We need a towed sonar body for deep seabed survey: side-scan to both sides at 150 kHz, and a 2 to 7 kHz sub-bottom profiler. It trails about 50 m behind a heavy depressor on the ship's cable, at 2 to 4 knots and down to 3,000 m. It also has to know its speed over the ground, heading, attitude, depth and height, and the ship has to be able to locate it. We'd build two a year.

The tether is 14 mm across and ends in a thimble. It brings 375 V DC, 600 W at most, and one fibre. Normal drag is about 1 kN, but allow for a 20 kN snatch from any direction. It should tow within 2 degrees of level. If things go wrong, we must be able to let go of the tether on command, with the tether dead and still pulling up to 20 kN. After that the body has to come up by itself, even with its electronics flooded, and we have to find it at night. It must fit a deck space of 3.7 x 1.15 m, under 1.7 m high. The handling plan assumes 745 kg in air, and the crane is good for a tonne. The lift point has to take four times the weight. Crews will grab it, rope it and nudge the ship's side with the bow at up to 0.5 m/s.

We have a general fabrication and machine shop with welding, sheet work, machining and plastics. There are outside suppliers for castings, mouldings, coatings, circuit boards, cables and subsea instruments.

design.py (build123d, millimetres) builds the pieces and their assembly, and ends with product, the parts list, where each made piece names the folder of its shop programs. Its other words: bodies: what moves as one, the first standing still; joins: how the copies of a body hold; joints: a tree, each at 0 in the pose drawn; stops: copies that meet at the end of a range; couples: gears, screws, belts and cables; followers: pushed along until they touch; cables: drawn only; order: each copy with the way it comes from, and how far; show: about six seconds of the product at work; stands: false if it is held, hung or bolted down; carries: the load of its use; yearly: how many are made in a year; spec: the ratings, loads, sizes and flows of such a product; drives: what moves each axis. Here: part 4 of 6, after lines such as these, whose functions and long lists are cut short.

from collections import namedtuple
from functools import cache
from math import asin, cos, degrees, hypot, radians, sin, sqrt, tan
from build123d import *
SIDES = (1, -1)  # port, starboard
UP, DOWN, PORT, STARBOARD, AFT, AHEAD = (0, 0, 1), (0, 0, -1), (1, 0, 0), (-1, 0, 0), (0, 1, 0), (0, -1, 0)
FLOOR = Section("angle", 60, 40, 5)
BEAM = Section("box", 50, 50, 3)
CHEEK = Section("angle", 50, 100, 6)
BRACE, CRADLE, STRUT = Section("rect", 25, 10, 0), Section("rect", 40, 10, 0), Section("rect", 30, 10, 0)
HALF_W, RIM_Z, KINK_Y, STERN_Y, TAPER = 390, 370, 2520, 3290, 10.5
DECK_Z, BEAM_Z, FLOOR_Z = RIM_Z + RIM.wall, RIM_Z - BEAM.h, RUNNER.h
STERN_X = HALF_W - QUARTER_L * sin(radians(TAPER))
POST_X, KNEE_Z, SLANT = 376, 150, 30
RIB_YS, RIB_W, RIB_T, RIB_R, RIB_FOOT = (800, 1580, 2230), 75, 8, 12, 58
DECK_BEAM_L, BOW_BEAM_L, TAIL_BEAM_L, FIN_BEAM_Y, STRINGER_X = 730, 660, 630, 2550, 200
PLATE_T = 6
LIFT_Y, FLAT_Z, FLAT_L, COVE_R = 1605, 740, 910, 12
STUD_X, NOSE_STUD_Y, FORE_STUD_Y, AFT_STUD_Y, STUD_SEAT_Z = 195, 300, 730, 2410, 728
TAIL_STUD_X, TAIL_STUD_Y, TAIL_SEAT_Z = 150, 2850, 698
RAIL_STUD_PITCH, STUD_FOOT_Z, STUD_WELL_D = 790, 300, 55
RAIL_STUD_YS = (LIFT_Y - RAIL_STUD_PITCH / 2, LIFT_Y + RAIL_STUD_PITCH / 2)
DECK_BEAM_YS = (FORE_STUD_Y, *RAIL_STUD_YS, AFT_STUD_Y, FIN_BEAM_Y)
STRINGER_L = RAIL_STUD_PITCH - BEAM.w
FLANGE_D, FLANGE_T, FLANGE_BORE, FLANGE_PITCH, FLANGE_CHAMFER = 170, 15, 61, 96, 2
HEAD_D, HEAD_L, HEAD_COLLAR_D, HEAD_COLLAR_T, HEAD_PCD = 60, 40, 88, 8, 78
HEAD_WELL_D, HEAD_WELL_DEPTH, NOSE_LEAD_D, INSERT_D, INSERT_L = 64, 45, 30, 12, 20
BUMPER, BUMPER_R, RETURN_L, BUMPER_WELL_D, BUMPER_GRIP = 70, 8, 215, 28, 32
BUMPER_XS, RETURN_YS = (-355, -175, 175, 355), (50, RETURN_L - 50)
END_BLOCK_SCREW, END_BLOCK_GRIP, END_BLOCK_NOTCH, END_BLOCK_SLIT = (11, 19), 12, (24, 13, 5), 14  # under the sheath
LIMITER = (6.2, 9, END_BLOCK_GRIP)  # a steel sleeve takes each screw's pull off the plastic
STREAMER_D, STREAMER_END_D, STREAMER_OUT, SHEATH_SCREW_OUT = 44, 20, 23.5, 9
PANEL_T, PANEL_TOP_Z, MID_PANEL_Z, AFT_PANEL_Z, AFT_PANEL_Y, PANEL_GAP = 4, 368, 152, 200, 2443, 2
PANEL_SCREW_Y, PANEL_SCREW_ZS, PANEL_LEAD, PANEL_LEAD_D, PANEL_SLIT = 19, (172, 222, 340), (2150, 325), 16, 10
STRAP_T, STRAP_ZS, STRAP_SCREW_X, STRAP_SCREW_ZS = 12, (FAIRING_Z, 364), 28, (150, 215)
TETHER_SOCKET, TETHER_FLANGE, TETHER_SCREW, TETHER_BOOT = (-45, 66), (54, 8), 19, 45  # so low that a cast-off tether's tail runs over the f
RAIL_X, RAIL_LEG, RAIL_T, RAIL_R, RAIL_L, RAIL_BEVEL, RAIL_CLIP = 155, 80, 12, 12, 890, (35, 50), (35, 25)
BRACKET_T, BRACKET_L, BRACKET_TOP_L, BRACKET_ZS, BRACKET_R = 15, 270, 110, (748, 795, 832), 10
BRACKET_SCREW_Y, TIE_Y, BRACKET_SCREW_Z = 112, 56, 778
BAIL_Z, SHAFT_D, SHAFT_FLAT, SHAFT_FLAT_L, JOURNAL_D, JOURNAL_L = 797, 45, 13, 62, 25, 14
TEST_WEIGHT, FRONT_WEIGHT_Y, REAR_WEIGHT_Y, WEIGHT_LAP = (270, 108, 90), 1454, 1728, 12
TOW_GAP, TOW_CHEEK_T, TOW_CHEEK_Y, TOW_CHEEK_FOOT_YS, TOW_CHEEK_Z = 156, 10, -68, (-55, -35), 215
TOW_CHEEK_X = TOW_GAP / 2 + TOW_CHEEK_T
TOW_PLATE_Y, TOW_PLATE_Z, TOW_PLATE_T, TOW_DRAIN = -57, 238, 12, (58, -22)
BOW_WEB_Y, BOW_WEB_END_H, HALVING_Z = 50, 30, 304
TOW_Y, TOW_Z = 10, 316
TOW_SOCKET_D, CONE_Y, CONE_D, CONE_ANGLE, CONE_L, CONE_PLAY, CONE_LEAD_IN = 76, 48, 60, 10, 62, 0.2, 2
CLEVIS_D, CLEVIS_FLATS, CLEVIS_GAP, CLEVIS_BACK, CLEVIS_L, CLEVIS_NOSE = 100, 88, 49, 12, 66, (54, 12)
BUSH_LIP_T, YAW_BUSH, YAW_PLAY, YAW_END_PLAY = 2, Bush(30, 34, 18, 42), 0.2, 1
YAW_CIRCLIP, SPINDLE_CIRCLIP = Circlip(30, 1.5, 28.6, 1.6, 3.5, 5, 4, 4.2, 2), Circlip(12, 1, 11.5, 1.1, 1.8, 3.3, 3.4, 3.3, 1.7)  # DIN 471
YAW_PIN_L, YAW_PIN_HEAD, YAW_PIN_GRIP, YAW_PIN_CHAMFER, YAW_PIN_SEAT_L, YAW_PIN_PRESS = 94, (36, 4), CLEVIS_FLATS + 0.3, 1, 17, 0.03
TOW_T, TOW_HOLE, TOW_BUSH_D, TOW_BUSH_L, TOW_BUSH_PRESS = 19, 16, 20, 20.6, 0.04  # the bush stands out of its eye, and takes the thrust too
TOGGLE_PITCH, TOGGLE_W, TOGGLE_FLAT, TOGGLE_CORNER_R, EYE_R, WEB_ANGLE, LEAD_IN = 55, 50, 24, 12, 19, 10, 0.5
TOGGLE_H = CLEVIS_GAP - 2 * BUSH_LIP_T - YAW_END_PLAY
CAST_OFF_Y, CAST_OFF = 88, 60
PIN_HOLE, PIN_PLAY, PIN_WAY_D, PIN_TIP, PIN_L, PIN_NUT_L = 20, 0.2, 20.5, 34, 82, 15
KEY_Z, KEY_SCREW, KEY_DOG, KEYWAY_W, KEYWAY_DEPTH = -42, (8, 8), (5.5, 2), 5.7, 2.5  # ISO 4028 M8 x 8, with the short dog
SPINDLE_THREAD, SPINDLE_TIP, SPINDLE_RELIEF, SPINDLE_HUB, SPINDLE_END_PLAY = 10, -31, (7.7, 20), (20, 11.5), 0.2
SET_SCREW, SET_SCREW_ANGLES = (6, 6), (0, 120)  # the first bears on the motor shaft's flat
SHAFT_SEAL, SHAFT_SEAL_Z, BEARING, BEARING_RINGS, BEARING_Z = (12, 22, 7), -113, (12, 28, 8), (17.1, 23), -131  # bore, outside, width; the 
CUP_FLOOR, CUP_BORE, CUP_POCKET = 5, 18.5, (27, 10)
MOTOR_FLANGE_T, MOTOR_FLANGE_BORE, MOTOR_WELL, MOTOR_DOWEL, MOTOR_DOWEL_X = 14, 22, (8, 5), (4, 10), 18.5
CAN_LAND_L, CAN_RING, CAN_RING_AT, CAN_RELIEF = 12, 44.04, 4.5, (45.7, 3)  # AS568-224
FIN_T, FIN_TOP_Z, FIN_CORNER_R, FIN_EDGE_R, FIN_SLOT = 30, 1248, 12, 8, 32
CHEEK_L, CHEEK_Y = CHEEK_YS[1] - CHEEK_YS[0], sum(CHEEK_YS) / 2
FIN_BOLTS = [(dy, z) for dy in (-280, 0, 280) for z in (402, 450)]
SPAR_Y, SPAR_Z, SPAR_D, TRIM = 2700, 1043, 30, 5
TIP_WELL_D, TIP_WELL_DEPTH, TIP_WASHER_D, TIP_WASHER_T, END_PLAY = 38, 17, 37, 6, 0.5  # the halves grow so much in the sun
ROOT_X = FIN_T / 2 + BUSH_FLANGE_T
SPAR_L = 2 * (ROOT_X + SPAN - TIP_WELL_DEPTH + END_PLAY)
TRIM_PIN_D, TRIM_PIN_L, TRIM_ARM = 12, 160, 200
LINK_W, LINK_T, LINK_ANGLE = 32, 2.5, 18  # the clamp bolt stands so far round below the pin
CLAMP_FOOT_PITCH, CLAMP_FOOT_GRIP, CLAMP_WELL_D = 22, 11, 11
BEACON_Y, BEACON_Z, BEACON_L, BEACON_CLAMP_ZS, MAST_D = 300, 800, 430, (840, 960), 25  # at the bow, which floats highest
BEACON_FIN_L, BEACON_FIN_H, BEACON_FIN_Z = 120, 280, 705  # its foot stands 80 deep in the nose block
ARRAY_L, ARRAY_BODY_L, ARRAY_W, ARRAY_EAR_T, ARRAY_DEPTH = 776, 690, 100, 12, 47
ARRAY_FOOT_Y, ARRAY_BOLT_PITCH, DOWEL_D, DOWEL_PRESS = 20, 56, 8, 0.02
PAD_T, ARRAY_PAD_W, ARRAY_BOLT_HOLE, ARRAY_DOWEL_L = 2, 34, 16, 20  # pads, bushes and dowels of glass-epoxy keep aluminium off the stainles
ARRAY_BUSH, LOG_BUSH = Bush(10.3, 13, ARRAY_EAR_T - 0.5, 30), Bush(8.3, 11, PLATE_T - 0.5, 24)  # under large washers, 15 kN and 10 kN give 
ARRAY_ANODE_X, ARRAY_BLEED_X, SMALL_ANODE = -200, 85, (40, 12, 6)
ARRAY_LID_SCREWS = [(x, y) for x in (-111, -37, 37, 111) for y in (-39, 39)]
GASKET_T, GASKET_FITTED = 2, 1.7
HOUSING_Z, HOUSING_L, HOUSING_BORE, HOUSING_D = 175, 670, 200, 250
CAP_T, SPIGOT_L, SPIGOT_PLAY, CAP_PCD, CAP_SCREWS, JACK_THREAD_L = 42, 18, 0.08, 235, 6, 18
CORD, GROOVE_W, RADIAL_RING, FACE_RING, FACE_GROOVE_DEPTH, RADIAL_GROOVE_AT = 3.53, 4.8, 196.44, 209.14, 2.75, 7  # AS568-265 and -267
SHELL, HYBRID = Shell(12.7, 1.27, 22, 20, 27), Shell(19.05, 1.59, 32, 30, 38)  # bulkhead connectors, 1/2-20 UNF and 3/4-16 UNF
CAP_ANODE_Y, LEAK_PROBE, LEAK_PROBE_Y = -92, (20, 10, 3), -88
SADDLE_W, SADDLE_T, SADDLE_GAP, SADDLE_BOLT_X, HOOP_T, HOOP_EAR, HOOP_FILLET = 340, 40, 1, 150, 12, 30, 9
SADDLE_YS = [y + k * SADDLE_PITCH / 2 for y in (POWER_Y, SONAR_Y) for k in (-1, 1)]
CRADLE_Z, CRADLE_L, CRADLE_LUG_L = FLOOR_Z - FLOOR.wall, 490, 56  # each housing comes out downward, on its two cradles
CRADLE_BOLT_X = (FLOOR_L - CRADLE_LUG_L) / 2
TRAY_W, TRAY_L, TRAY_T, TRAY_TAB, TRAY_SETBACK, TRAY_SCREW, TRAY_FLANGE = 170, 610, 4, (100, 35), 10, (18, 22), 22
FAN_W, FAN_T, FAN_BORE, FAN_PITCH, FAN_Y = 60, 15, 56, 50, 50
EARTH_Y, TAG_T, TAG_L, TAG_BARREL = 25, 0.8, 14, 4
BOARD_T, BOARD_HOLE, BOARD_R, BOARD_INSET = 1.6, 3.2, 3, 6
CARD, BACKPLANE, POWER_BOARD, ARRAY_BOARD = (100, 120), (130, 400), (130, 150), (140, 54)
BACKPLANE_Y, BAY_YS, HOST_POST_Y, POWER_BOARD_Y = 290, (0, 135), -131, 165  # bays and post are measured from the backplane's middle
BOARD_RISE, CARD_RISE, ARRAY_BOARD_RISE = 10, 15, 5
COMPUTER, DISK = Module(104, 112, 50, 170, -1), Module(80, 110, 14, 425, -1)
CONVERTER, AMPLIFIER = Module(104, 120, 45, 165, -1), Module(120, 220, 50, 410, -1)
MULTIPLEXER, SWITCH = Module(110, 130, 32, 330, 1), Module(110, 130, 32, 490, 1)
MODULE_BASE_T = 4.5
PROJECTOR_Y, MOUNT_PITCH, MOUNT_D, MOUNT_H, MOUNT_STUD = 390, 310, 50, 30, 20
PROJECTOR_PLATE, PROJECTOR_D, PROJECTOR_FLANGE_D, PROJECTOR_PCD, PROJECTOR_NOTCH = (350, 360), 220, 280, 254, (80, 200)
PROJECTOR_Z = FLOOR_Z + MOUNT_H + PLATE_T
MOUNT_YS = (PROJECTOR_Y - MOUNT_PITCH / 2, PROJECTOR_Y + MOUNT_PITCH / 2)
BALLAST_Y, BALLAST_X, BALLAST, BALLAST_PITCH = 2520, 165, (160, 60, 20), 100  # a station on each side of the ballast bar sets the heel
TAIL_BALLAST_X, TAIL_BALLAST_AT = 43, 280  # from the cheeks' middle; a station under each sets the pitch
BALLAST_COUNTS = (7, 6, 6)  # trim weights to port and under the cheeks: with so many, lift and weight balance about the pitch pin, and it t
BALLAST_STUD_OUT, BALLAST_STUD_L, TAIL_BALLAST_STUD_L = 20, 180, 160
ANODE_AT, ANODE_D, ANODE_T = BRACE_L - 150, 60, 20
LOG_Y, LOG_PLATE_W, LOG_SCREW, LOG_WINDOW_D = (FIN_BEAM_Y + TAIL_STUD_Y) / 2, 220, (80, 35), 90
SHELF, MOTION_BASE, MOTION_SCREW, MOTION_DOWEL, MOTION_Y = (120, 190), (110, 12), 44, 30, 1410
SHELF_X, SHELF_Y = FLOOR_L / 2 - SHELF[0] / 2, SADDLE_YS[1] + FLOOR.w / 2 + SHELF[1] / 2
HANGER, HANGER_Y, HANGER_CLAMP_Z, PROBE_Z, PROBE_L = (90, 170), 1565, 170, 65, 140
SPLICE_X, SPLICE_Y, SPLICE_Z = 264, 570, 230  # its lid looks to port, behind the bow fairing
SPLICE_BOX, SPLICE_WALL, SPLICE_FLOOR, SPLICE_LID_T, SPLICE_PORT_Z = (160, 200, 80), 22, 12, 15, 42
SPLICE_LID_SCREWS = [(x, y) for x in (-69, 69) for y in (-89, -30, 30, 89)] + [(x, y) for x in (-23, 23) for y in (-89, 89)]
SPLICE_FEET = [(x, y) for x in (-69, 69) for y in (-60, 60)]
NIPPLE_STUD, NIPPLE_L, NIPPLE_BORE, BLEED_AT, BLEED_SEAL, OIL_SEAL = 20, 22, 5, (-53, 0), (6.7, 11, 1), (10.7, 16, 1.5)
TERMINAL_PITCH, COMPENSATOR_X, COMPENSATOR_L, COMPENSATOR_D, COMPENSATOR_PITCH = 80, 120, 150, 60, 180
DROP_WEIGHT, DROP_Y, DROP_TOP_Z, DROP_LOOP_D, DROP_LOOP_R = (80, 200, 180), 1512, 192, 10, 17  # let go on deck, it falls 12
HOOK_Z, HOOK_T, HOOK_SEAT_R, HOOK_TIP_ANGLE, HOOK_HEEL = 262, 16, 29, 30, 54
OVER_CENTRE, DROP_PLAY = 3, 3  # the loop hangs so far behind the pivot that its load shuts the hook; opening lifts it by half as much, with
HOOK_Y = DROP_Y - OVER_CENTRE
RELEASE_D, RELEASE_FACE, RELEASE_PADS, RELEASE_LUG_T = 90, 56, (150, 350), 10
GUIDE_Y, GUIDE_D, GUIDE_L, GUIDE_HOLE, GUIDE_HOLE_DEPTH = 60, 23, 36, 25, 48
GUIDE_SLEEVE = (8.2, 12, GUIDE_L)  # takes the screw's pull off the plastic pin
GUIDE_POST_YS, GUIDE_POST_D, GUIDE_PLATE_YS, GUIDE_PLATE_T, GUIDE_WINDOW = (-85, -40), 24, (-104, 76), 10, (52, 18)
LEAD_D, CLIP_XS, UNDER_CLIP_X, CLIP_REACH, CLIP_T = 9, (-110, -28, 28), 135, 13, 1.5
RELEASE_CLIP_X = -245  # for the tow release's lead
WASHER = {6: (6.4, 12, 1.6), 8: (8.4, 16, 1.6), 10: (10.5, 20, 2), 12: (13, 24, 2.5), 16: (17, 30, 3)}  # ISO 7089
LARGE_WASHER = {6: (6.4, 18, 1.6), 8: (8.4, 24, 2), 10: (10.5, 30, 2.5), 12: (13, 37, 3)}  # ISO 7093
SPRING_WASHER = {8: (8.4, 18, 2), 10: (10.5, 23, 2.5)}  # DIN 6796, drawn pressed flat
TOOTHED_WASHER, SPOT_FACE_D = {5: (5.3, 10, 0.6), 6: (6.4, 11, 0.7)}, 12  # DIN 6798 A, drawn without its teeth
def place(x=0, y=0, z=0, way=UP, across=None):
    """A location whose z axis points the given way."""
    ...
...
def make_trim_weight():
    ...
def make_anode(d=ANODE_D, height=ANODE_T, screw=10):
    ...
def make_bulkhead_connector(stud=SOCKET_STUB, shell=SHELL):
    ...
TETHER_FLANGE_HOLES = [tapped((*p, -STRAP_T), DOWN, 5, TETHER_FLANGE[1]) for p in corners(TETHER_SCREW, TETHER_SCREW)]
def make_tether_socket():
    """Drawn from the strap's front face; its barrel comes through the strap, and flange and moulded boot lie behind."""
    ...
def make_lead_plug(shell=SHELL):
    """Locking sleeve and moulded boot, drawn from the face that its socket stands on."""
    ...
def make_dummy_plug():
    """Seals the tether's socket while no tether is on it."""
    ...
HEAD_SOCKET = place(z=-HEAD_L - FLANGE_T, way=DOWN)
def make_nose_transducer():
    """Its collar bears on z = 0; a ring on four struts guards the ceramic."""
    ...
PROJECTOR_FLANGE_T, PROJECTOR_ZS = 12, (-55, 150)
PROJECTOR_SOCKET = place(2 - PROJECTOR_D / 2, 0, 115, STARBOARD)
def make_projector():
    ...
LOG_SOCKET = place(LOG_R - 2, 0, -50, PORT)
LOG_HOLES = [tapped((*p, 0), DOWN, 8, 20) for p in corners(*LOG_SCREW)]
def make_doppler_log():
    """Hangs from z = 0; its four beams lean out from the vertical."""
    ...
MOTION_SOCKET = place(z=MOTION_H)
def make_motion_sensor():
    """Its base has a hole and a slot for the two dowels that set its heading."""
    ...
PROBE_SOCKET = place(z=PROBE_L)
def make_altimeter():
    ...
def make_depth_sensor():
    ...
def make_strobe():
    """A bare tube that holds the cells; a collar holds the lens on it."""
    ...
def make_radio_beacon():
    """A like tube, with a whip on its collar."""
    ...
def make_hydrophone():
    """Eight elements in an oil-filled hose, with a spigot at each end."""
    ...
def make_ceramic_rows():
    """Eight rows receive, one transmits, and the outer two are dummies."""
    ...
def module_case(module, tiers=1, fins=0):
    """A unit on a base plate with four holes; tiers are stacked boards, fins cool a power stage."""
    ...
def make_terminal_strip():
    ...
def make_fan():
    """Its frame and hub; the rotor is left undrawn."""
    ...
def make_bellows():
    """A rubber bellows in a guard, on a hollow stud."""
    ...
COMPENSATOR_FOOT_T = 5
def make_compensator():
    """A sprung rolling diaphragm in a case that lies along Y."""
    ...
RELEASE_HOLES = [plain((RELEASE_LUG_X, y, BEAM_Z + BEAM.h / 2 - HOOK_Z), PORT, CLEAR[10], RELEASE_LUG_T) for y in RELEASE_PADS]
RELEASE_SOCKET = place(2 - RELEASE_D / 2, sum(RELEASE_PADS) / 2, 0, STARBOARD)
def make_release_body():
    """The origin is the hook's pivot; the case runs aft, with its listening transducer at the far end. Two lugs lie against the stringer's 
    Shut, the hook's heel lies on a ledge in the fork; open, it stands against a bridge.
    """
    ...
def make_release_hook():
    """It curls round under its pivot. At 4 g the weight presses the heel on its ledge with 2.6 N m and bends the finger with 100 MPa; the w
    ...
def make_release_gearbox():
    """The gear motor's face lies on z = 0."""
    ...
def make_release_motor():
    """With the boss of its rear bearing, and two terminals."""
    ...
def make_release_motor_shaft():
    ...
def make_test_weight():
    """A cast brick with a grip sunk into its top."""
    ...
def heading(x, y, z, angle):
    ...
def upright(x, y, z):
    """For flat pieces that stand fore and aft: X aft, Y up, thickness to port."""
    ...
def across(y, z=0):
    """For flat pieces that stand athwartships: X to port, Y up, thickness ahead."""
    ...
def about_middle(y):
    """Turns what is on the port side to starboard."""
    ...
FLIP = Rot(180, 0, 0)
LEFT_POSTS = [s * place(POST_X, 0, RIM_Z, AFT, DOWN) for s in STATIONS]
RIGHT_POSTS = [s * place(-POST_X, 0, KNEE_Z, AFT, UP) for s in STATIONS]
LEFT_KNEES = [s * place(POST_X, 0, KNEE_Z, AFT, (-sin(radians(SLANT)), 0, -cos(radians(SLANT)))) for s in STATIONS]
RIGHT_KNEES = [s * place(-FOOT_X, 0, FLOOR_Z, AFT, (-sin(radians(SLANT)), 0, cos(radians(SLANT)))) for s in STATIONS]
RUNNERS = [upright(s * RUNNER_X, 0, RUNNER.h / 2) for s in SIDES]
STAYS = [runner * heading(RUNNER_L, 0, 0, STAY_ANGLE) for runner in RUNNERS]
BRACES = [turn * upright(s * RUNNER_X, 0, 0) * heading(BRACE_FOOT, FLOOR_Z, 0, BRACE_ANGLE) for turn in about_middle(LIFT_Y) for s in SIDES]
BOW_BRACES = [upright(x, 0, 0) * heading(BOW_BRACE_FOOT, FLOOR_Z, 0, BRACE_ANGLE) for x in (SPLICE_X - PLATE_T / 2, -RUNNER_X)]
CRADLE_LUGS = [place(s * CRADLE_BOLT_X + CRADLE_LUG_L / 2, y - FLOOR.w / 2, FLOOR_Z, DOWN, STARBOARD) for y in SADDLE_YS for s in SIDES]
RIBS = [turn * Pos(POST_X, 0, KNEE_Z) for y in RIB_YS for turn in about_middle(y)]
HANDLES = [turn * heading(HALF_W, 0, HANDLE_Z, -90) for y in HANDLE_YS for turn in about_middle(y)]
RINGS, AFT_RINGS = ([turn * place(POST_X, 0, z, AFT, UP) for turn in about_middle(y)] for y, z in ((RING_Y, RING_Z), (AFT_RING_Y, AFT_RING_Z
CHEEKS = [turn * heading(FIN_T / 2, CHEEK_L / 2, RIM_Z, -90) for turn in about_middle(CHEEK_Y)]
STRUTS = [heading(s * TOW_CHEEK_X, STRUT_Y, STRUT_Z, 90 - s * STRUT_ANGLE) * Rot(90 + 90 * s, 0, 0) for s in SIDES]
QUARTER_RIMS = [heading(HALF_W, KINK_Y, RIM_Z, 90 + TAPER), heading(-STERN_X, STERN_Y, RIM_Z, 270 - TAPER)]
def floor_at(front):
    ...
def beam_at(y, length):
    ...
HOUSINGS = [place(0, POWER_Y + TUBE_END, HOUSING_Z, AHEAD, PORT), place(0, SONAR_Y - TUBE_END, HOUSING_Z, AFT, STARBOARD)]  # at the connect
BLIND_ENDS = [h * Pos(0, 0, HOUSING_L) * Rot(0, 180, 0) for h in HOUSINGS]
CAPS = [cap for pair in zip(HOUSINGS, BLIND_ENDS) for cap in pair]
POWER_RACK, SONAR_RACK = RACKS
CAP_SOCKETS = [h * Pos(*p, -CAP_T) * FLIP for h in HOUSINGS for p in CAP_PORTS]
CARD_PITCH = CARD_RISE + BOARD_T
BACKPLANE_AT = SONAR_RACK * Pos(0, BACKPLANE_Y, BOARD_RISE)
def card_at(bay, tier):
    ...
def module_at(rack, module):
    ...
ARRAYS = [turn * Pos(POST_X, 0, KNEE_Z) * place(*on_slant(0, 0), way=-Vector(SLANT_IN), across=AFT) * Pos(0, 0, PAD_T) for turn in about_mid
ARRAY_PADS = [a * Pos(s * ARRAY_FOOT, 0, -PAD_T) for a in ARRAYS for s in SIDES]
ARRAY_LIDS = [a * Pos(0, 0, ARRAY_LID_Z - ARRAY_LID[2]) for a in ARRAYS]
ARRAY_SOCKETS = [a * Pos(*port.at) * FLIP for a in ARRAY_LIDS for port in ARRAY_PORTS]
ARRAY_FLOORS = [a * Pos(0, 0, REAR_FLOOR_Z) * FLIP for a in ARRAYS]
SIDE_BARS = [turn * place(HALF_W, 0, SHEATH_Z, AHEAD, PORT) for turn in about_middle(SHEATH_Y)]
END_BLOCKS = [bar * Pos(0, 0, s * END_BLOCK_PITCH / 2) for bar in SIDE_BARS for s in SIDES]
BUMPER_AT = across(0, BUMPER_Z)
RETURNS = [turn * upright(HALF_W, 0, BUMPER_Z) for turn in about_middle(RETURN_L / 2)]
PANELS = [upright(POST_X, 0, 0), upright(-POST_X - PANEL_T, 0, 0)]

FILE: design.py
RAILS = [turn * Pos(RAIL_X, 0, FLAT_Z) for turn in about_middle(LIFT_Y)]
BRACKETS = [turn * upright(RAIL_X - BRACKET_T, 0, BAIL_Z) for turn in about_middle(LIFT_Y)]
TEST_PITCH = TEST_WEIGHT[1] + 2
TEST_WEIGHTS = [*(Pos(0, FRONT_WEIGHT_Y, FLAT_Z + k * TEST_WEIGHT[2]) for k in (0, 1)),
                *(Pos(0, REAR_WEIGHT_Y + k * TEST_PITCH + tier * WEIGHT_LAP, FLAT_Z + tier * TEST_WEIGHT[2]) for tier, count in enumerate((3, 2)) for k in range(count))]
CONE_AT, YAW_PIN_AT = across(CONE_Y, TOW_Z), Pos(0, TOW_Y, TOW_Z + CLEVIS_FLATS / 2)
TOGGLE_AT, SHACKLE_AT = Pos(0, TOW_Y, TOW_Z), place(TOGGLE_PITCH, TOW_Y, TOW_Z, AHEAD, DOWN)
CAST_OFF_AT = place(0, CAST_OFF_Y, TOW_Z, PORT, UP)
BEARING_AT, CUP_AT, MOTOR_AT = (CAST_OFF_AT * Pos(0, 0, z) for z in (BEARING_Z, CUP_Z, MOTOR_Z))
THRUST_AT = CUP_AT * Pos(0, 0, CUP_POCKET[1]) * FLIP
CAN_BELLOWS, CAN_SOCKET = (CAST_OFF_AT * Pos(*port.at) * FLIP for port in CAN_PORTS)
TOGGLE_ENDS = [TOGGLE_AT * turn * Pos(0, 0, TOGGLE_H / 2) for turn in (Location(), FLIP)]
TAIL = Pos(0, SPAR_Y, SPAR_Z) * Rot(TRIM, 0, 0)
TAIL_SIDES = [TAIL, TAIL * Rot(0, 180, 0)]
TIP_SEATS = [side * place(SPAR_L / 2, 0, 0, PORT) for side in TAIL_SIDES]
LINKS = [TAIL * Rot(-LINK_ANGLE / 2, 0, 0) * place(x, TRIM_ARM * cos(radians(LINK_ANGLE / 2)), 0, PORT, UP) for x in (FIN_T / 2, -FIN_T / 2 - LINK_T)]
LINK_SEATS = [TAIL * Rot(-LINK_ANGLE, 0, 0) * place(s * (FIN_T / 2 + LINK_T), TRIM_ARM, 0, (s, 0, 0)) for s in SIDES]
BEACON_X, PROBE_DX = FIN_T / 2 + CLAMP_AXIS, PLATE_T / 2 + CLAMP_AXIS
CLAMP_SETS = [(Pos(0, BEACON_Y, z), BEACON_X) for z in BEACON_CLAMP_ZS] + [(Pos(STRINGER_X, HANGER_Y, HANGER_CLAMP_Z), PROBE_DX)]
MAST_CLAMPS = 2 * len(BEACON_CLAMP_ZS)  # the first so many hold the masts

CLAMP_BASES, CLAMP_CAPS = ([middle * heading(s * (reach + k * CLAMP_AXIS), 0, 0, 90 * s * k) for middle, reach in CLAMP_SETS for s in SIDES] for k in (-1, 1))
PROJECTOR_AT, LOG_AT = Pos(0, PROJECTOR_Y, PROJECTOR_Z), Pos(0, LOG_Y, BEAM_Z - PLATE_T - PAD_T)
MOTION_AT, HEAD_AT = Pos(SHELF_X, MOTION_Y, FLOOR_Z), NOSE * Pos(0, 0, FLANGE_T)
ALTIMETER_AT, DEPTH_AT = (Pos(STRINGER_X + s * PROBE_DX, HANGER_Y, PROBE_Z) for s in (-1, 1))
RELEASE_AT, DROP_AT = Pos(-STRINGER_X, HOOK_Y, HOOK_Z), Pos(-STRINGER_X, DROP_Y, DROP_TOP_Z)
UNIT_SOCKETS = [PROJECTOR_AT * PROJECTOR_SOCKET, LOG_AT * LOG_SOCKET, MOTION_AT * MOTION_SOCKET, ALTIMETER_AT * PROBE_SOCKET, DEPTH_AT * PROBE_SOCKET, RELEASE_AT * RELEASE_SOCKET,
                CAN_SOCKET, HEAD_AT * HEAD_SOCKET]
SPLICE_AT = place(SPLICE_X, SPLICE_Y, SPLICE_Z, PORT, DOWN)
SPLICE_LID_AT = SPLICE_AT * Pos(0, 0, SPLICE_BOX[2] + GASKET_FITTED)
SPLICE_SOCKETS = [SPLICE_AT * place(*at, way=into) * FLIP for at, into in SPLICE_PORTS]
OIL_SEATS = [SPLICE_AT * place(*port, AHEAD) for port in (OIL_PORT, FILL_PORT)]
TETHER_AT = place(TETHER_SOCKET[0], STRAP_Y, TETHER_SOCKET[1], AHEAD, PORT)
MOUNTS = [Pos(x, PROJECTOR_Y + y, FLOOR_Z) for x, y in corners(SADDLE_BOLT_X, MOUNT_PITCH / 2)]
BALLAST_FEET = [Pos(BALLAST_X, BALLAST_Y, FLOOR_Z), *(place(s * TAIL_BALLAST_X, CHEEK_Y + TAIL_BALLAST_AT, RIM_Z, DOWN, AFT) for s in SIDES)]
TRIM_WEIGHTS = [foot * Pos(0, 0, k * BALLAST[2]) for foot, count in zip(BALLAST_FEET, BALLAST_COUNTS) for k in range(count)]
BALLAST_TOPS = [foot * Pos(0, 0, count * BALLAST[2]) for foot, count in zip(BALLAST_FEET, BALLAST_COUNTS)]
BALLAST_HOLES, BALLAST_SEATS = ([at * Pos(s * BALLAST_PITCH / 2, 0) for at in ends for s in SIDES] for ends in (BALLAST_FEET, BALLAST_TOPS))
GUIDE_AT = DROP_AT * Pos(0, 0, DROP_PLAY)
GUIDE_PINS = [GUIDE_AT * Pos(0, s * GUIDE_Y) for s in SIDES]
ANODES = [brace * place(ANODE_AT, 0, s * BRACE.h / 2, (0, 0, s)) for brace, s in zip(BRACES, 2 * SIDES)]
SADDLE_FEET, CRADLE_SEATS = ([Pos(s * x, y, CRADLE_Z) for y in SADDLE_YS for s in SIDES] for x in (SADDLE_BOLT_X, CRADLE_BOLT_X))
GUIDE_DISCS = [h * Pos(0, 0, SPIGOT_L + TRAY_L) for h in HOUSINGS]
FAN_AT, EARTH_TAGS = GUIDE_DISCS[0] * Pos(0, FAN_Y, 0) * FLIP, [h * Pos(0, EARTH_Y, SPIGOT_L) for h in HOUSINGS]
GROMMETS, BELLOWS = [place(s * POST_X, *PANEL_LEAD, (s, 0, 0)) for s in SIDES], [*(a * FLIP for a in ARRAY_LIDS), CAN_BELLOWS]
BLEED_SEATS = [SPLICE_LID_AT * Pos(*BLEED_AT, SPLICE_LID_T), *(a * Pos(ARRAY_BLEED_X, 0) * FLIP for a in ARRAY_LIDS)]
LEAK_PROBES = [h * Pos(0, LEAK_PROBE_Y, SPIGOT_L) for h in HOUSINGS]
CLIPS = [Pos(x, RAIL_STUD_YS[0], RIM_Z) for x in CLIP_XS] + [Pos(CLIP_XS[-1], y, RIM_Z) for y in (RAIL_STUD_YS[1], AFT_STUD_Y)]
CLIPS += [Pos(s * UNDER_CLIP_X, y, BEAM_Z) * FLIP for s, y in ((-1, FORE_STUD_Y), (-1, RAIL_STUD_YS[0]), (-1, RAIL_STUD_YS[1]), (1, RAIL_STUD_YS[1]))]
CLIPS += [Pos(RELEASE_CLIP_X, y, BEAM_Z) * FLIP for y in (NOSE_STUD_Y, FORE_STUD_Y, RAIL_STUD_YS[0])]
BLOCK_STUDS = NOSE_STUDS + FORE_STUDS + AFT_STUDS
STUDS = BLOCK_STUDS + TAIL_STUDS + RAIL_STUDS


def lifted(places, dz):
    return [p * Pos(0, 0, dz) for p in places]


def behind(places, thickness=FLOOR.wall):
    """Nuts on the far side of a wall."""
    return [p * Pos(0, 0, -thickness) * FLIP for p in places]


def heads(frames, holes, dz=0):
    """Screws in these holes of each frame, their heads dz out from the holes' mouths."""
    return [frame * place(*hole.at, way=hole.into) * FLIP * Pos(0, 0, dz) for frame in frames for hole in holes]


Standard = namedtuple("Standard", "name make sizes places")


def cap_screws(d, length, places):
    return Standard(f"ISO4762 M{d}x{length}", make_cap_screw, (d, length), places)


def button_screws(d, length, places):
    return Standard(f"ISO7380 M{d}x{length}", make_button_screw, (d, length), places)


def hex_bolts(d, length, places):
    return Standard(f"ISO4017 M{d}x{length}", make_hex_bolt, (d, length), places)


def lock_nuts(d, places):
    return Standard(f"nylon-insert nut ISO 7040 M{d}, full height, stainless A4", make_lock_nut, (d,), places)


def washers(d, places):
    return Standard(f"ISO7089 M{d}", make_washer, WASHER[d], places)


def large_washers(d, places):
    return Standard(f"large washer ISO7093 M{d}, {LARGE_WASHER[d][1]} x {LARGE_WASHER[d][2]}, stainless A4", make_washer, LARGE_WASHER[d], places)


def spring_washers(d, places):
    return Standard(f"conical spring washer DIN 6796 M{d}, stainless A4", make_washer, SPRING_WASHER[d], places)


def toothed_washers(d, frames, seats):
    return Standard(f"serrated lock washer DIN 6798 A M{d}, stainless A4", make_washer, TOOTHED_WASHER[d], heads(frames, seats, -TOOTHED_WASHER[d][2]))


def circlip(clip, seat):
    return Standard(f"shaft circlip DIN 471 {clip.d} x {clip.t}, groove {clip.groove} x {clip.groove_w}", make_circlip, clip, [seat])


def ballast_studs(length, holes):
    return Standard(f"ROD M10x{length}", make_rod, (10, length), lifted(holes, length - BALLAST_STUD_OUT))


def spacers(d, sizes, places):
    return Standard("spacer sleeve for M{}, {} x {} x {}, stainless A4".format(d, *sizes), make_washer, sizes, places)


def shoulder_bushes(bush, places):
    return Standard("glass-epoxy insulating shoulder bush {} x {} x {}, flange {}".format(*bush), make_shoulder_bush, bush, places)


def studs(length, group):
    return Standard(f"ROD M12x{length}", make_rod, (12, length), [Pos(x, y, STUD_FOOT_Z + length) for x, y, _ in group])


BUMPER_SEATS = [BUMPER_AT * Pos(x, 0, BUMPER_GRIP) for x in BUMPER_XS] + [r * Pos(x, 0, BUMPER_GRIP) for r in RETURNS for x in RETURN_XS]
STUD_SEATS = [Pos(x, y, seat + RAIL_T * (seat == FLAT_Z)) for x, y, seat in STUDS]
HOOP_SEATS = lifted(SADDLE_FEET, SADDLE_H + 2 * SADDLE_GAP + HOOP_EAR)
CLAMP_FEET = [base * place(CLAMP_FOOT_PITCH / 2, CLAMP_FOOT_GRIP, 0, AFT) for base in CLAMP_BASES]
FLANGE_SEATS = [HEAD_AT * Pos(*p) for p in FLANGE_BOLTS]
PANEL_SEATS = [*heads([Location()], fairing_holes(1) + fairing_holes(-1)),
               *(place(s * (POST_X + PANEL_T), y, z, (s, 0, 0)) for s in SIDES for y, z in FAIRING_SLOTS + MID_PANEL_SCREWS + AFT_PANEL_SCREWS)]
RIM_SEATS = [*heads(QUARTER_RIMS[:1], PORT_QUARTER.holes), *heads(QUARTER_RIMS[1:], STARBOARD_QUARTER.holes)]
ARRAY_SEATS, LOG_SEATS = heads(ARRAYS, ARRAY_FRONT_HOLES), heads([LOG_AT], LOG_HOLES, PAD_T + PLATE_T)
HOUSING_ANODES = heads(CAPS, [CAP_ANODE_HOLE]) + heads(ARRAYS, [ARRAY_ANODE_HOLE])
SIDE_BAR_SEATS = [block * place(*seat, PORT) for block in END_BLOCKS for seat in END_BLOCK_SEATS]
PROJECTOR_SEATS = [PROJECTOR_AT * Pos(*p) for p in bolt_circle(PROJECTOR_PCD, 4, 45)]
RELEASE_SEATS, SPLICE_LID_SEATS = heads([RELEASE_AT], RELEASE_HOLES), [SPLICE_LID_AT * Pos(*p, SPLICE_LID_T) for p in SPLICE_LID_SCREWS]
RACK_MODULES = [(POWER_RACK, m) for m in POWER_MODULES] + [(SONAR_RACK, m) for m in SONAR_MODULES]
BOARD_POSTS = [POWER_RACK * Pos(*p) for p in POWER_POSTS] + [SONAR_RACK * Pos(*p) for p in SONAR_POSTS]
CARD_POSTS = [BACKPLANE_AT * Pos(*p, BOARD_T + tier * CARD_PITCH) for tier in range(3) for p in BAY_POSTS]
ARRAY_POSTS = [floor * Pos(*p) for floor in ARRAY_FLOORS for p in board_holes(ARRAY_BOARD)]
# Stainless A4 throughout. A screw that goes into metal and has no lock nut goes in with thread locker, or in aluminium with jointing compound;
# but the Doppler log's have locker too, and those on toothed washers have conductive zinc paste in their bare threads
STANDARD = {
    "Cap screw": cap_screws(6, 55, heads(CAPS, CAP_HOLES)),
    "Cap bonding washer": toothed_washers(6, CAPS, CAP_SPOT_FACES),
    "Radial O-ring": Standard(f"ORING {RADIAL_RING}x{CORD}", make_o_ring, (RADIAL_RING,), lifted(CAPS, RADIAL_GROOVE_AT + GROOVE_W / 2)),
    "Face O-ring": Standard(f"ORING {FACE_RING}x{CORD}", make_o_ring, (FACE_RING,), lifted(CAPS, -FACE_GROOVE_DEPTH / 2)),
    "Tray screw": cap_screws(6, 12, heads(HOUSINGS, RACK_HOLES, TRAY_T)),
    "Disc screw": cap_screws(6, 16, heads(GUIDE_DISCS, DISC_HOLES[:2], TRAY_T)),
    "Fan screw": cap_screws(4, 25, [FAN_AT * Pos(*p, FAN_T) for p in FAN_SCREWS]),
    "Earth screw": cap_screws(4, 8, lifted(EARTH_TAGS, TAG_T)),
    "Module screw": cap_screws(3, 8, [module_at(rack, m) * Pos(*p, MODULE_BASE_T) for rack, m in RACK_MODULES for p in board_holes(m)]),
    "Board screw": cap_screws(3, 5, lifted(BOARD_POSTS[:4] + BOARD_POSTS[-4:], BOARD_RISE + BOARD_T) + lifted(CARD_POSTS[-8:], CARD_PITCH) + lifted(ARRAY_POSTS, ARRAY_BOARD_RISE + BOARD_T)),
    "Saddle bolt": cap_screws(10, 200, lifted(HOOP_SEATS, WASHER[10][2])),
    "Saddle washer": washers(10, HOOP_SEATS),
    "Saddle nut": lock_nuts(10, behind(SADDLE_FEET, CRADLE.h)),
    "Cradle bolt": hex_bolts(10, 30, lifted(CRADLE_SEATS, FLOOR.wall)),
    "Cradle nut": lock_nuts(10, behind(CRADLE_SEATS, CRADLE.h)),
    "Array lid screw": cap_screws(5, 25, [a * Pos(*p) * FLIP for a in ARRAY_LIDS for p in ARRAY_LID_SCREWS]),
    "Lid bonding washer": toothed_washers(5, ARRAY_LIDS, ARRAY_SPOT_FACES),
    "Array bush": shoulder_bushes(ARRAY_BUSH, ARRAY_SEATS),
    "Array washer": large_washers(10, lifted(ARRAY_SEATS, BUSH_LIP_T)),
    "Array spring washer": spring_washers(10, lifted(ARRAY_SEATS, BUSH_LIP_T + LARGE_WASHER[10][2])),
    "Array bolt": button_screws(10, 45, lifted(ARRAY_SEATS, BUSH_LIP_T + LARGE_WASHER[10][2] + SPRING_WASHER[10][2])),
    "Array nut": lock_nuts(10, behind(ARRAY_SEATS, ARRAY_EAR_T + PAD_T + RIB_T)),
    "Array dowel": Standard(f"glass-epoxy dowel {DOWEL_D} x {ARRAY_DOWEL_L}, ground", make_dowel, (DOWEL_D, ARRAY_DOWEL_L), lifted(ARRAY_PADS, -RIB_T)),
    "Dowel": Standard(f"ISO2338 {DOWEL_D}x16", make_dowel, (DOWEL_D, 16), [MOTION_AT * Pos(s * MOTION_DOWEL, 0, -PLATE_T) for s in SIDES]),
    "Housing anode screw": cap_screws(6, 25, lifted(HOUSING_ANODES, SMALL_ANODE[1])),
    "Mount nut": lock_nuts(10, behind(MOUNTS) + lifted(MOUNTS, MOUNT_H + PLATE_T)),
    "Projector screw": cap_screws(8, 30, lifted(PROJECTOR_SEATS, PROJECTOR_FLANGE_T)),
    "Projector nut": lock_nuts(8, behind(PROJECTOR_SEATS, PLATE_T)),
    "Log bush": shoulder_bushes(LOG_BUSH, LOG_SEATS),
    "Log washer": large_washers(8, lifted(LOG_SEATS, BUSH_LIP_T)),
    "Log spring washer": spring_washers(8, lifted(LOG_SEATS, BUSH_LIP_T + LARGE_WASHER[8][2])),
    "Log screw": cap_screws(8, 30, lifted(LOG_SEATS, BUSH_LIP_T + LARGE_WASHER[8][2] + SPRING_WASHER[8][2])),
    "Motion sensor screw": cap_screws(6, 20, [MOTION_AT * Pos(*p, MOTION_BASE[1]) for p in corners(MOTION_SCREW, MOTION_SCREW)]),
    "Release bolt": hex_bolts(10, 80, RELEASE_SEATS),
    "Release nut": lock_nuts(10, behind(RELEASE_SEATS, RELEASE_LUG_T + BEAM.w)),
    "Guide sleeve": spacers(8, GUIDE_SLEEVE, behind(GUIDE_PINS, 0)),
    "Guide washer": washers(8, behind(GUIDE_PINS, GUIDE_L)),
    "Guide screw": cap_screws(8, 45, behind(GUIDE_PINS, GUIDE_L + WASHER[8][2])),
    "Ballast bolt": ballast_studs(BALLAST_STUD_L, BALLAST_HOLES[:2]),
    "Tail ballast bolt": ballast_studs(TAIL_BALLAST_STUD_L, BALLAST_HOLES[2:]),
    "Ballast nut": lock_nuts(10, lifted(BALLAST_SEATS, PLATE_T)),
    "Anode bolt": hex_bolts(10, 45, lifted(ANODES, ANODE_T)),
    "Floor nut": lock_nuts(10, behind(BALLAST_HOLES[:2])),
    "Cheek nut": lock_nuts(10, behind(BALLAST_HOLES[2:], CHEEK.wall)),
    "Anode nut": lock_nuts(10, behind(ANODES, BRACE.h)),
    "Terminal screw": cap_screws(3, 10, [SPLICE_AT * Pos(s * TERMINAL_PITCH / 2, 0, SPLICE_FLOOR + 4) for s in SIDES]),
    "Splice lid washer": washers(6, SPLICE_LID_SEATS),
    "Splice lid screw": cap_screws(6, 35, lifted(SPLICE_LID_SEATS, WASHER[6][2])),
    "Bleed screw": cap_screws(6, 16, lifted(BLEED_SEATS, BLEED_SEAL[2])),
    "Tether screw": cap_screws(5, 20, heads([TETHER_AT], TETHER_FLANGE_HOLES, STRAP_T)),
    "Splice foot screw": cap_screws(6, 20, [SPLICE_AT * Pos(*p, -PLATE_T) * FLIP for p in SPLICE_FEET]),
    "Compensator screw": cap_screws(6, 12, [SPLICE_AT * Pos(COMPENSATOR_X, s * COMPENSATOR_PITCH / 2, COMPENSATOR_FOOT_T) for s in SIDES]),
    "Clip screw": cap_screws(3, 6, [c * Pos(CLIP_REACH, 0, CLIP_T) for c in CLIPS]),
    "Sheath screw": button_screws(4, 12, heads(SIDE_BARS, SHEATH_HOLES)),
    "Side bar sleeve": spacers(6, LIMITER, lifted(SIDE_BAR_SEATS, -END_BLOCK_GRIP)),
    "Side bar washer": washers(6, SIDE_BAR_SEATS),
    "Side bar screw": cap_screws(6, 20, lifted(SIDE_BAR_SEATS, WASHER[6][2])),
    "Rim washer": washers(10, RIM_SEATS),
    "Rim bolt": hex_bolts(10, 12, lifted(RIM_SEATS, WASHER[10][2])),
    "Yaw bush": Standard("glass-fibre composite flanged bush for sea water, {} x {} x {}, flange {}".format(*YAW_BUSH), make_shoulder_bush,
                         YAW_BUSH._replace(d=YAW_BUSH.d + TOW_BUSH_PRESS), TOGGLE_ENDS),
    "Yaw circlip": circlip(YAW_CIRCLIP, YAW_PIN_AT * heading(0, 0, -YAW_PIN_GRIP - YAW_CIRCLIP.groove_w, 180)),
    "Tow bush": Standard(f"glass-fibre composite plain bush for sea water, {TOW_HOLE} x {TOW_BUSH_D} x {TOW_BUSH_L}", make_washer, (TOW_HOLE, TOW_BUSH_D + TOW_BUSH_PRESS, TOW_BUSH_L),
                         lifted([SHACKLE_AT], -TOW_BUSH_L / 2)),
    "Barrel screw": cap_screws(6, 20, heads([CAST_OFF_AT], BARREL_HOLES, WASHER[6][2])),
    "Barrel washer": washers(6, heads([CAST_OFF_AT], BARREL_HOLES)),
    "Pin key": Standard("dog-point set screw ISO 4028 M{} x {}, stainless A4".format(*KEY_SCREW), make_set_screw, KEY_SCREW + KEY_DOG, heads([CAST_OFF_AT], [KEY_HOLE], PIN_PLAY)),

    "Spindle set screw": Standard("ISO4026 M{}x{}".format(*SET_SCREW), make_set_screw, SET_SCREW,
                                  [at for hole, tip in zip(SET_SCREW_HOLES, SET_SCREW_TIPS) for at in heads([CAST_OFF_AT], [hole], tip + SET_SCREW[1] - SPINDLE_HUB[0] / 2)]),
    "Spindle circlip": circlip(SPINDLE_CIRCLIP, CAST_OFF_AT * Pos(0, 0, SPINDLE_CIRCLIP_Z)),
    "Motor screw": cap_screws(4, 16, heads([MOTOR_AT], MOTOR_WELLS, -MOTOR_WELL[1])),
    "Motor dowel": Standard("ISO2338 {}x{}".format(*MOTOR_DOWEL), make_dowel, MOTOR_DOWEL,
                            lifted(heads([CAST_OFF_AT], [BARREL_DOWEL_HOLE]) + heads([CUP_AT], [CUP_DOWEL_HOLE]), -MOTOR_DOWEL[1] / 2)),
    "Can O-ring": Standard(f"ORING {CAN_RING}x{CORD}", make_o_ring, (CAN_RING,), lifted([CAST_OFF_AT], CAN_GROOVE_Z + GROOVE_W / 2)),
    "Fin bolt": hex_bolts(10, 60, [place(FIN_T / 2 + CHEEK.wall, CHEEK_Y + dy, z, PORT) for dy, z in FIN_BOLTS]),
    "Fin nut": lock_nuts(10, [place(-FIN_T / 2 - CHEEK.wall, CHEEK_Y + dy, z, STARBOARD) for dy, z in FIN_BOLTS]),
    "Block stud": studs(460, BLOCK_STUDS),
    "Tail stud": studs(430, TAIL_STUDS),
    "Rail stud": studs(485, RAIL_STUDS),
    "Stud washer": large_washers(12, STUD_SEATS[:8]),
    "Stud nut": lock_nuts(12, lifted(STUD_SEATS[:8], LARGE_WASHER[12][2]) + lifted(STUD_SEATS[8:], WASHER[12][2])),
    "Rail washer": washers(12, STUD_SEATS[8:]),
    "Beam nut": lock_nuts(12, [Pos(x, y, BEAM_Z) * FLIP for x, y, _ in STUDS]),
    "Bracket screw": button_screws(10, 25, heads(BRACKETS, BRACKET_THREADS, RAIL_T)),
    "Tie screw": button_screws(10, 50, heads(BRACKETS, BRACKET_TIE_HOLES, RAIL_T)),
    "Tip screw": cap_screws(10, 30, lifted(TIP_SEATS, TIP_WASHER_T)),
    "Trim washer": spring_washers(10, LINK_SEATS),
    "Trim bolt": hex_bolts(10, 55, lifted(LINK_SEATS[:1], SPRING_WASHER[10][2])),
    "Trim nut": lock_nuts(10, lifted(LINK_SEATS[1:], SPRING_WASHER[10][2])),
    "Fin clamp screw": cap_screws(6, 55, CLAMP_FEET[:MAST_CLAMPS]),
    "Hanger screw": cap_screws(6, 30, CLAMP_FEET[MAST_CLAMPS:]),
    "Clamp screw": cap_screws(6, 55, heads(CLAMP_CAPS, CLAMP_CAP_HOLES)),
    "Flange washer": washers(6, FLANGE_SEATS),
    "Flange bolt": hex_bolts(6, 30, lifted(FLANGE_SEATS, WASHER[6][2])),
    "Head screw": cap_screws(4, 20, [HEAD_AT * Pos(*p, HEAD_COLLAR_T) for p in bolt_circle(HEAD_PCD, 6)]),
    "Panel washer": large_washers(6, PANEL_SEATS),
    "Panel screw": button_screws(6, 12, lifted(PANEL_SEATS, LARGE_WASHER[6][2])),
    "Bumper washer": large_washers(6, BUMPER_SEATS),
    "Bumper screw": cap_screws(6, 50, lifted(BUMPER_SEATS, LARGE_WASHER[6][2])),
}


def fitted(name):
    part = STANDARD[name]
    return copies(part.make(*part.sizes), part.places)


def copies(piece, places):
    return [where * piece for where in places]


TETHER_PORT, SUPPLY_OUT, FIBRE_OUT = SPLICE_SOCKETS
FIBRE_SOCKETS = [CAP_SOCKETS[2], FIBRE_OUT]
SOCKETS = CAP_SOCKETS[:2] + CAP_SOCKETS[3:] + ARRAY_SOCKETS
PLUGS = [*SOCKETS, SUPPLY_OUT, *UNIT_SOCKETS]

if __name__ == "__main__":
    assembly = Compound(children=[
        *copies(make_runner(), RUNNERS),  # Runner
        *copies(make_stay(), STAYS),  # Stay
        floor_at(0) * make_bow_floor_bar(),  # Bow floor bar-1
        *copies(make_floor_bar(), [floor_at(y - FLOOR.w / 2) for y in MOUNT_YS]),  # Floor bar
        floor_at(BALLAST_Y - FLOOR.w / 2) * make_ballast_bar(),  # Ballast bar-1
        *copies(make_cradle_lug(), CRADLE_LUGS),  # Cradle lug
        *copies(make_brace(), BRACES),  # Brace
        BOW_BRACES[0] * make_port_bow_brace(),  # Port bow brace-1
        BOW_BRACES[1] * make_starboard_bow_brace(),  # Starboard bow brace-1
        *copies(make_left_knee(), LEFT_KNEES),  # Left knee
        *copies(make_right_knee(), RIGHT_KNEES),  # Right knee
        *copies(make_left_post(), LEFT_POSTS),  # Left post
        *copies(make_right_post(), RIGHT_POSTS),  # Right post
        *copies(make_rib(), RIBS),  # Rib
        heading(-HALF_W, 0, RIM_Z, 0) * make_bow_rim(),  # Bow rim-1
        heading(HALF_W, 0, RIM_Z, 90) * make_port_rim(),  # Port rim-1
        QUARTER_RIMS[0] * make_port_quarter(),  # Port quarter-1
        heading(STERN_X, STERN_Y, RIM_Z, 180) * make_stern_rim(),  # Stern rim-1
        QUARTER_RIMS[1] * make_starboard_quarter(),  # Starboard quarter-1
        heading(-HALF_W, KINK_Y, RIM_Z, 270) * make_starboard_rim(),  # Starboard rim-1
        beam_at(NOSE_STUD_Y, BOW_BEAM_L) * make_bow_beam(),  # Bow beam-1
        *copies(make_deck_beam(), [beam_at(y, DECK_BEAM_L) for y in DECK_BEAM_YS]),  # Deck beam
        beam_at(TAIL_STUD_Y, TAIL_BEAM_L) * make_tail_beam(),  # Tail beam-1
        *copies(make_stringer(), [heading(s * STRINGER_X, LIFT_Y - STRINGER_L / 2, BEAM_Z + BEAM.h / 2, 90) for s in SIDES]),  # Stringer
        *copies(make_beam_sleeve(), [Pos(x, y, BEAM_Z) for x, y, _ in STUDS]),  # Beam sleeve
        *copies(make_stringer_sleeve(), behind(RELEASE_SEATS, RELEASE_LUG_T)),  # Stringer sleeve
        *copies(make_fin_cheek(), CHEEKS),  # Fin cheek
        across(BOW_WEB_Y + PLATE_T) * make_bow_web(),  # Bow web-1
        *copies(make_tow_cheek(), [upright(x, 0, 0) for x in (TOW_GAP / 2, -TOW_CHEEK_X)]),  # Tow cheek
        Pos(0, 0, TOW_PLATE_Z) * make_tow_plate(),  # Tow plate-1
        CONE_AT * make_tow_socket(),  # Tow socket-1
        across(STRAP_Y + STRAP_T) * make_fairing_strap(),  # Fairing strap-1
        *copies(make_tow_strut(), STRUTS),  # Tow strut
        SPLICE_AT * Pos(0, 0, -PLATE_T) * make_splice_plate(),  # Splice plate-1
        LOG_AT * Pos(0, 0, PAD_T) * make_log_plate(),  # Log plate-1
        Pos(SHELF_X, SHELF_Y, FLOOR_Z - PLATE_T) * make_sensor_shelf(),  # Sensor shelf-1
        upright(STRINGER_X - PLATE_T / 2, HANGER_Y, BEAM_Z) * make_sensor_hanger(),  # Sensor hanger-1
        *copies(make_guide_post(), [GUIDE_AT * Pos(0, y, GUIDE_PLATE_T) for y in GUIDE_POST_YS]),  # Guide post
        GUIDE_AT * make_guide_plate(),  # Guide plate-1
        *copies(make_guide_pin(), GUIDE_PINS),  # Guide pin
        *copies(make_foam_peg(), [Pos(*p, RIM_Z) for p in PEGS]),  # Foam peg
        *copies(make_handle(), HANDLES),  # Handle
        *copies(make_ring(), RINGS),  # Ring
        *copies(make_aft_ring(), AFT_RINGS),  # Aft ring
        Location() * make_nose_block(),  # Nose block-1
        Location() * make_fore_block(),  # Fore block-1
        Location() * make_mid_block(),  # Mid block-1
        Location() * make_aft_block(),  # Aft block-1
        Location() * make_port_tail_block(),  # Port tail block-1
        Location() * make_starboard_tail_block(),  # Starboard tail block-1
        *copies(make_block_sleeve(), [Pos(x, y, RIM_Z) for x, y, _ in BLOCK_STUDS]),  # Block sleeve
        *copies(make_tail_sleeve(), [Pos(x, y, RIM_Z) for x, y, _ in TAIL_STUDS]),  # Tail sleeve
        *copies(make_rail_sleeve(), [Pos(x, y, RIM_Z) for x, y, _ in RAIL_STUDS]),  # Rail sleeve
        *copies(make_washer(6, INSERT_D, INSERT_L), [NOSE * Pos(*p, -INSERT_L) for p in FLANGE_BOLTS]),  # Foam insert
        NOSE * make_nose_flange(),  # Nose flange-1
        HEAD_AT * make_nose_transducer(),  # Nose transducer-1
        BUMPER_AT * make_bumper(),  # Bumper-1
        *copies(make_bumper_return(), RETURNS),  # Bumper return
        *copies(make_hydrophone_sheath(), SIDE_BARS),  # Hydrophone sheath
        *copies(make_hydrophone_block(), END_BLOCKS),  # Hydrophone block
        *copies(make_hydrophone(), [bar * Pos(STREAMER_OUT, 0) for bar in SIDE_BARS]),  # Hydrophone
        Location() * make_port_bow_fairing(),  # Port bow fairing-1
        Location() * make_starboard_bow_fairing(),  # Starboard bow fairing-1
        *copies(make_mid_panel(), PANELS),  # Mid panel
        *copies(make_aft_panel(), PANELS),  # Aft panel
        *copies(make_grommet(), GROMMETS),  # Grommet
        *copies(make_rail(), RAILS),  # Rail
        *copies(make_lift_bracket(), BRACKETS),  # Lift bracket
        *copies(make_tie_bar(), [upright(0, LIFT_Y + s * TIE_Y, BRACKET_SCREW_Z) for s in SIDES]),  # Tie bar
        upright(0, LIFT_Y, BAIL_Z) * make_bail_shaft(),  # Bail shaft-1
        across(LIFT_Y, BAIL_Z + SHAFT_FLAT) * make_bail_bow(),  # Bail bow-1
        *copies(make_test_weight(), TEST_WEIGHTS),  # Test weight
        CONE_AT * make_tow_head(),  # Tow head-1
        YAW_PIN_AT * make_yaw_pin(),  # Yaw pin-1
        TOGGLE_AT * make_tow_toggle(),  # Tow toggle-1
        SHACKLE_AT * make_shackle(),  # Shackle-1
        SHACKLE_AT * make_shackle_pin(),  # Shackle pin-1
        CAST_OFF_AT * make_tow_release_pin(),  # Tow release pin-1
        CAST_OFF_AT * make_tow_release_barrel(),  # Tow release barrel-1
        CAST_OFF_AT * make_tow_release_spindle(),  # Tow release spindle-1
        CAST_OFF_AT * Pos(0, 0, SHAFT_SEAL_Z) * FLIP * make_shaft_seal(),  # Shaft seal-1
        BEARING_AT * make_bearing_inner_ring(),  # Bearing inner ring-1
        BEARING_AT * make_bearing_outer_ring(),  # Bearing outer ring-1
        CUP_AT * make_thrust_cup(),  # Thrust cup-1
        THRUST_AT * make_thrust_bearing_housing_washer(),  # Thrust bearing housing washer-1
        THRUST_AT * make_thrust_bearing_balls(),  # Thrust bearing balls-1
        THRUST_AT * make_thrust_bearing_shaft_washer(),  # Thrust bearing shaft washer-1
        MOTOR_AT * make_motor_flange(),  # Motor flange-1
        MOTOR_AT * make_release_gearbox(),  # Release gearbox-1
        MOTOR_AT * make_release_motor(),  # Release motor-1
        MOTOR_AT * make_release_motor_shaft(),  # Release motor shaft-1
        CAST_OFF_AT * make_motor_can(),  # Motor can-1
        upright(0, SPAR_Y, SPAR_Z) * make_fin(),  # Fin-1
        *copies(make_trim_bush(), [side * place(FIN_T / 2, 0, 0, STARBOARD) for side in TAIL_SIDES]),  # Trim bush
        TAIL * place(way=PORT) * make_spar(),  # Spar-1
        TAIL * place(0, TRIM_ARM, 0, PORT) * make_trim_pin(),  # Trim pin-1
        *copies(make_trim_link(), LINKS),  # Trim link
        *copies(make_tailplane(), [side * Pos(ROOT_X, 0, 0) for side in TAIL_SIDES]),  # Tailplane
        *copies(make_tip_washer(), TIP_SEATS),  # Tip washer
        *copies(make_mast_clamp_base(), CLAMP_BASES[:MAST_CLAMPS]),  # Mast clamp base
        *copies(make_mast_clamp_cap(), CLAMP_CAPS[:MAST_CLAMPS]),  # Mast clamp cap
        *copies(make_clamp_base(), CLAMP_BASES[MAST_CLAMPS:]),  # Clamp base
        *copies(make_clamp_cap(), CLAMP_CAPS[MAST_CLAMPS:]),  # Clamp cap
        Pos(0, BEACON_Y, BEACON_FIN_Z) * make_beacon_fin(),  # Beacon fin-1
        Pos(BEACON_X, BEACON_Y, BEACON_Z) * make_strobe(),  # Strobe-1
        Pos(-BEACON_X, BEACON_Y, BEACON_Z) * make_radio_beacon(),  # Radio beacon-1
        *copies(make_array_housing(), ARRAYS),  # Array housing

        *copies(make_array_backing(), lifted(ARRAYS, BACKING_Z)),  # Array backing
        *copies(make_ceramic_rows(), lifted(ARRAYS, CERAMIC_Z)),  # Ceramic rows
        *copies(make_array_window(), lifted(ARRAYS, CERAMIC_Z)),  # Array window
        *copies(make_array_pad(), ARRAY_PADS),  # Array pad
        *copies(make_standoff(ARRAY_BOARD_RISE), ARRAY_POSTS),  # Array standoff
        *copies(make_array_board(), lifted(ARRAY_FLOORS, ARRAY_BOARD_RISE)),  # Array board
        *copies(make_array_gasket(), lifted(ARRAYS, -ARRAY_DEPTH - GASKET_T)),  # Array gasket
        *copies(make_array_lid(), ARRAY_LIDS),  # Array lid
        *copies(make_bellows(), BELLOWS),  # Bellows
        *copies(make_housing_tube(), lifted(HOUSINGS, TUBE_END)),  # Housing tube
        *copies(make_connector_cap(), HOUSINGS),  # Connector cap
        *copies(make_blind_cap(), BLIND_ENDS),  # Blind cap
        *copies(make_leak_probe(), LEAK_PROBES),  # Leak probe
        *copies(make_vent_plug(), [end * Pos(0, 0, -CAP_T) * FLIP for end in BLIND_ENDS]),  # Vent plug
        *copies(make_cradle(), [Pos(-CRADLE_L / 2, y, CRADLE_Z - CRADLE.h / 2) for y in SADDLE_YS]),  # Cradle
        *copies(make_saddle(), [across(y, HOUSING_Z) for y in SADDLE_YS]),  # Saddle
        *copies(make_hoop(), [across(y, HOUSING_Z) for y in SADDLE_YS]),  # Hoop
        POWER_RACK * make_power_tray(),  # Power tray-1
        SONAR_RACK * make_sonar_tray(),  # Sonar tray-1
        *copies(make_guide_disc(), GUIDE_DISCS),  # Guide disc
        FAN_AT * make_fan(),  # Fan-1
        *copies(make_earth_tag(), EARTH_TAGS),  # Earth tag
        module_at(POWER_RACK, CONVERTER) * module_case(CONVERTER, fins=9),  # Converter-1
        module_at(POWER_RACK, AMPLIFIER) * module_case(AMPLIFIER, fins=11),  # Profiler amplifier-1
        module_at(POWER_RACK, MULTIPLEXER) * module_case(MULTIPLEXER, tiers=2),  # Fibre multiplexer-1
        module_at(POWER_RACK, SWITCH) * module_case(SWITCH),  # Network switch-1
        module_at(SONAR_RACK, COMPUTER) * module_case(COMPUTER, tiers=3),  # Computer-1
        module_at(SONAR_RACK, DISK) * module_case(DISK),  # Disk-1
        *copies(make_standoff(BOARD_RISE), BOARD_POSTS),  # Board standoff
        *copies(make_standoff(CARD_RISE), CARD_POSTS),  # Card standoff
        POWER_RACK * Pos(0, POWER_BOARD_Y, BOARD_RISE) * make_power_board(),  # Power board-1
        BACKPLANE_AT * make_backplane(),  # Backplane-1
        *copies(make_receiver_board(), [card_at(bay, tier) for tier in (0, 1) for bay in (0, 1)]),  # Receiver board
        card_at(0, 2) * make_acquisition_board(),  # Acquisition board-1
        card_at(1, 2) * make_transmitter_board(),  # Transmitter board-1
        *copies(make_bulkhead_connector(), [*SOCKETS, CAN_SOCKET]),  # Bulkhead connector
        SUPPLY_OUT * make_bulkhead_connector(SPLICE_WALL),  # Splice connector-1
        *copies(make_bulkhead_connector(SPLICE_WALL), FIBRE_SOCKETS),  # Fibre connector
        TETHER_PORT * make_bulkhead_connector(SPLICE_WALL, HYBRID),  # Hybrid connector-1
        TETHER_AT * make_tether_socket(),  # Tether socket-1
        *copies(make_lead_plug(), PLUGS),  # Lead plug
        *copies(make_lead_plug(), FIBRE_SOCKETS),  # Fibre plug
        TETHER_PORT * make_lead_plug(HYBRID),  # Hybrid plug-1
        TETHER_AT * make_dummy_plug(),  # Dummy plug-1
        *copies(make_p_clip(), CLIPS),  # Lead clip
        *copies(make_rubber_mount(), MOUNTS),  # Rubber mount
        Pos(0, PROJECTOR_Y, FLOOR_Z + MOUNT_H) * make_projector_plate(),  # Projector plate-1
        PROJECTOR_AT * make_projector(),  # Projector-1
        LOG_AT * make_doppler_log(),  # Doppler log-1
        LOG_AT * make_log_pad(),  # Log pad-1
        MOTION_AT * make_motion_sensor(),  # Motion sensor-1
        ALTIMETER_AT * make_altimeter(),  # Altimeter-1
        DEPTH_AT * make_depth_sensor(),  # Depth sensor-1
        SPLICE_AT * make_splice_box(),  # Splice box-1
        SPLICE_AT * Pos(0, 0, SPLICE_FLOOR) * make_terminal_strip(),  # Terminal strip-1
        SPLICE_AT * Pos(0, 0, SPLICE_BOX[2]) * make_splice_gasket(),  # Splice gasket-1
        SPLICE_LID_AT * make_splice_lid(),  # Splice lid-1
        *copies(make_washer(*BLEED_SEAL), BLEED_SEATS),  # Bleed seal
        *copies(make_washer(*OIL_SEAL), OIL_SEATS),  # Oil seal
        OIL_SEATS[0] * Pos(0, 0, OIL_SEAL[2]) * make_oil_nipple(),  # Oil nipple-1
        OIL_SEATS[1] * Pos(0, 0, OIL_SEAL[2]) * make_fill_valve(),  # Fill valve-1
        SPLICE_AT * Pos(COMPENSATOR_X, 0, 0) * make_compensator(),  # Compensator-1
        RELEASE_AT * make_release_body(),  # Release body-1
        RELEASE_AT * make_release_hook(),  # Release hook-1
        DROP_AT * make_drop_weight(),  # Drop weight-1
        DROP_AT * across(0) * make_weight_loop(),  # Weight loop-1
        *copies(make_trim_weight(), TRIM_WEIGHTS),  # Trim weight
        *copies(make_ballast_plate(), BALLAST_TOPS),  # Ballast plate
        *copies(make_anode(), ANODES),  # Anode
        *copies(make_anode(*SMALL_ANODE), HOUSING_ANODES),  # Housing anode
        *fitted("Cap screw"),  # Cap screw
        *fitted("Cap bonding washer"),  # Cap bonding washer
        *fitted("Radial O-ring"),  # Radial O-ring
        *fitted("Face O-ring"),  # Face O-ring
        *fitted("Tray screw"),  # Tray screw
        *fitted("Disc screw"),  # Disc screw
        *fitted("Fan screw"),  # Fan screw
        *fitted("Earth screw"),  # Earth screw
        *fitted("Module screw"),  # Module screw
        *fitted("Board screw"),  # Board screw
        *fitted("Saddle bolt"),  # Saddle bolt
        *fitted("Saddle washer"),  # Saddle washer
        *fitted("Saddle nut"),  # Saddle nut
        *fitted("Cradle bolt"),  # Cradle bolt
        *fitted("Cradle nut"),  # Cradle nut
        *fitted("Array lid screw"),  # Array lid screw
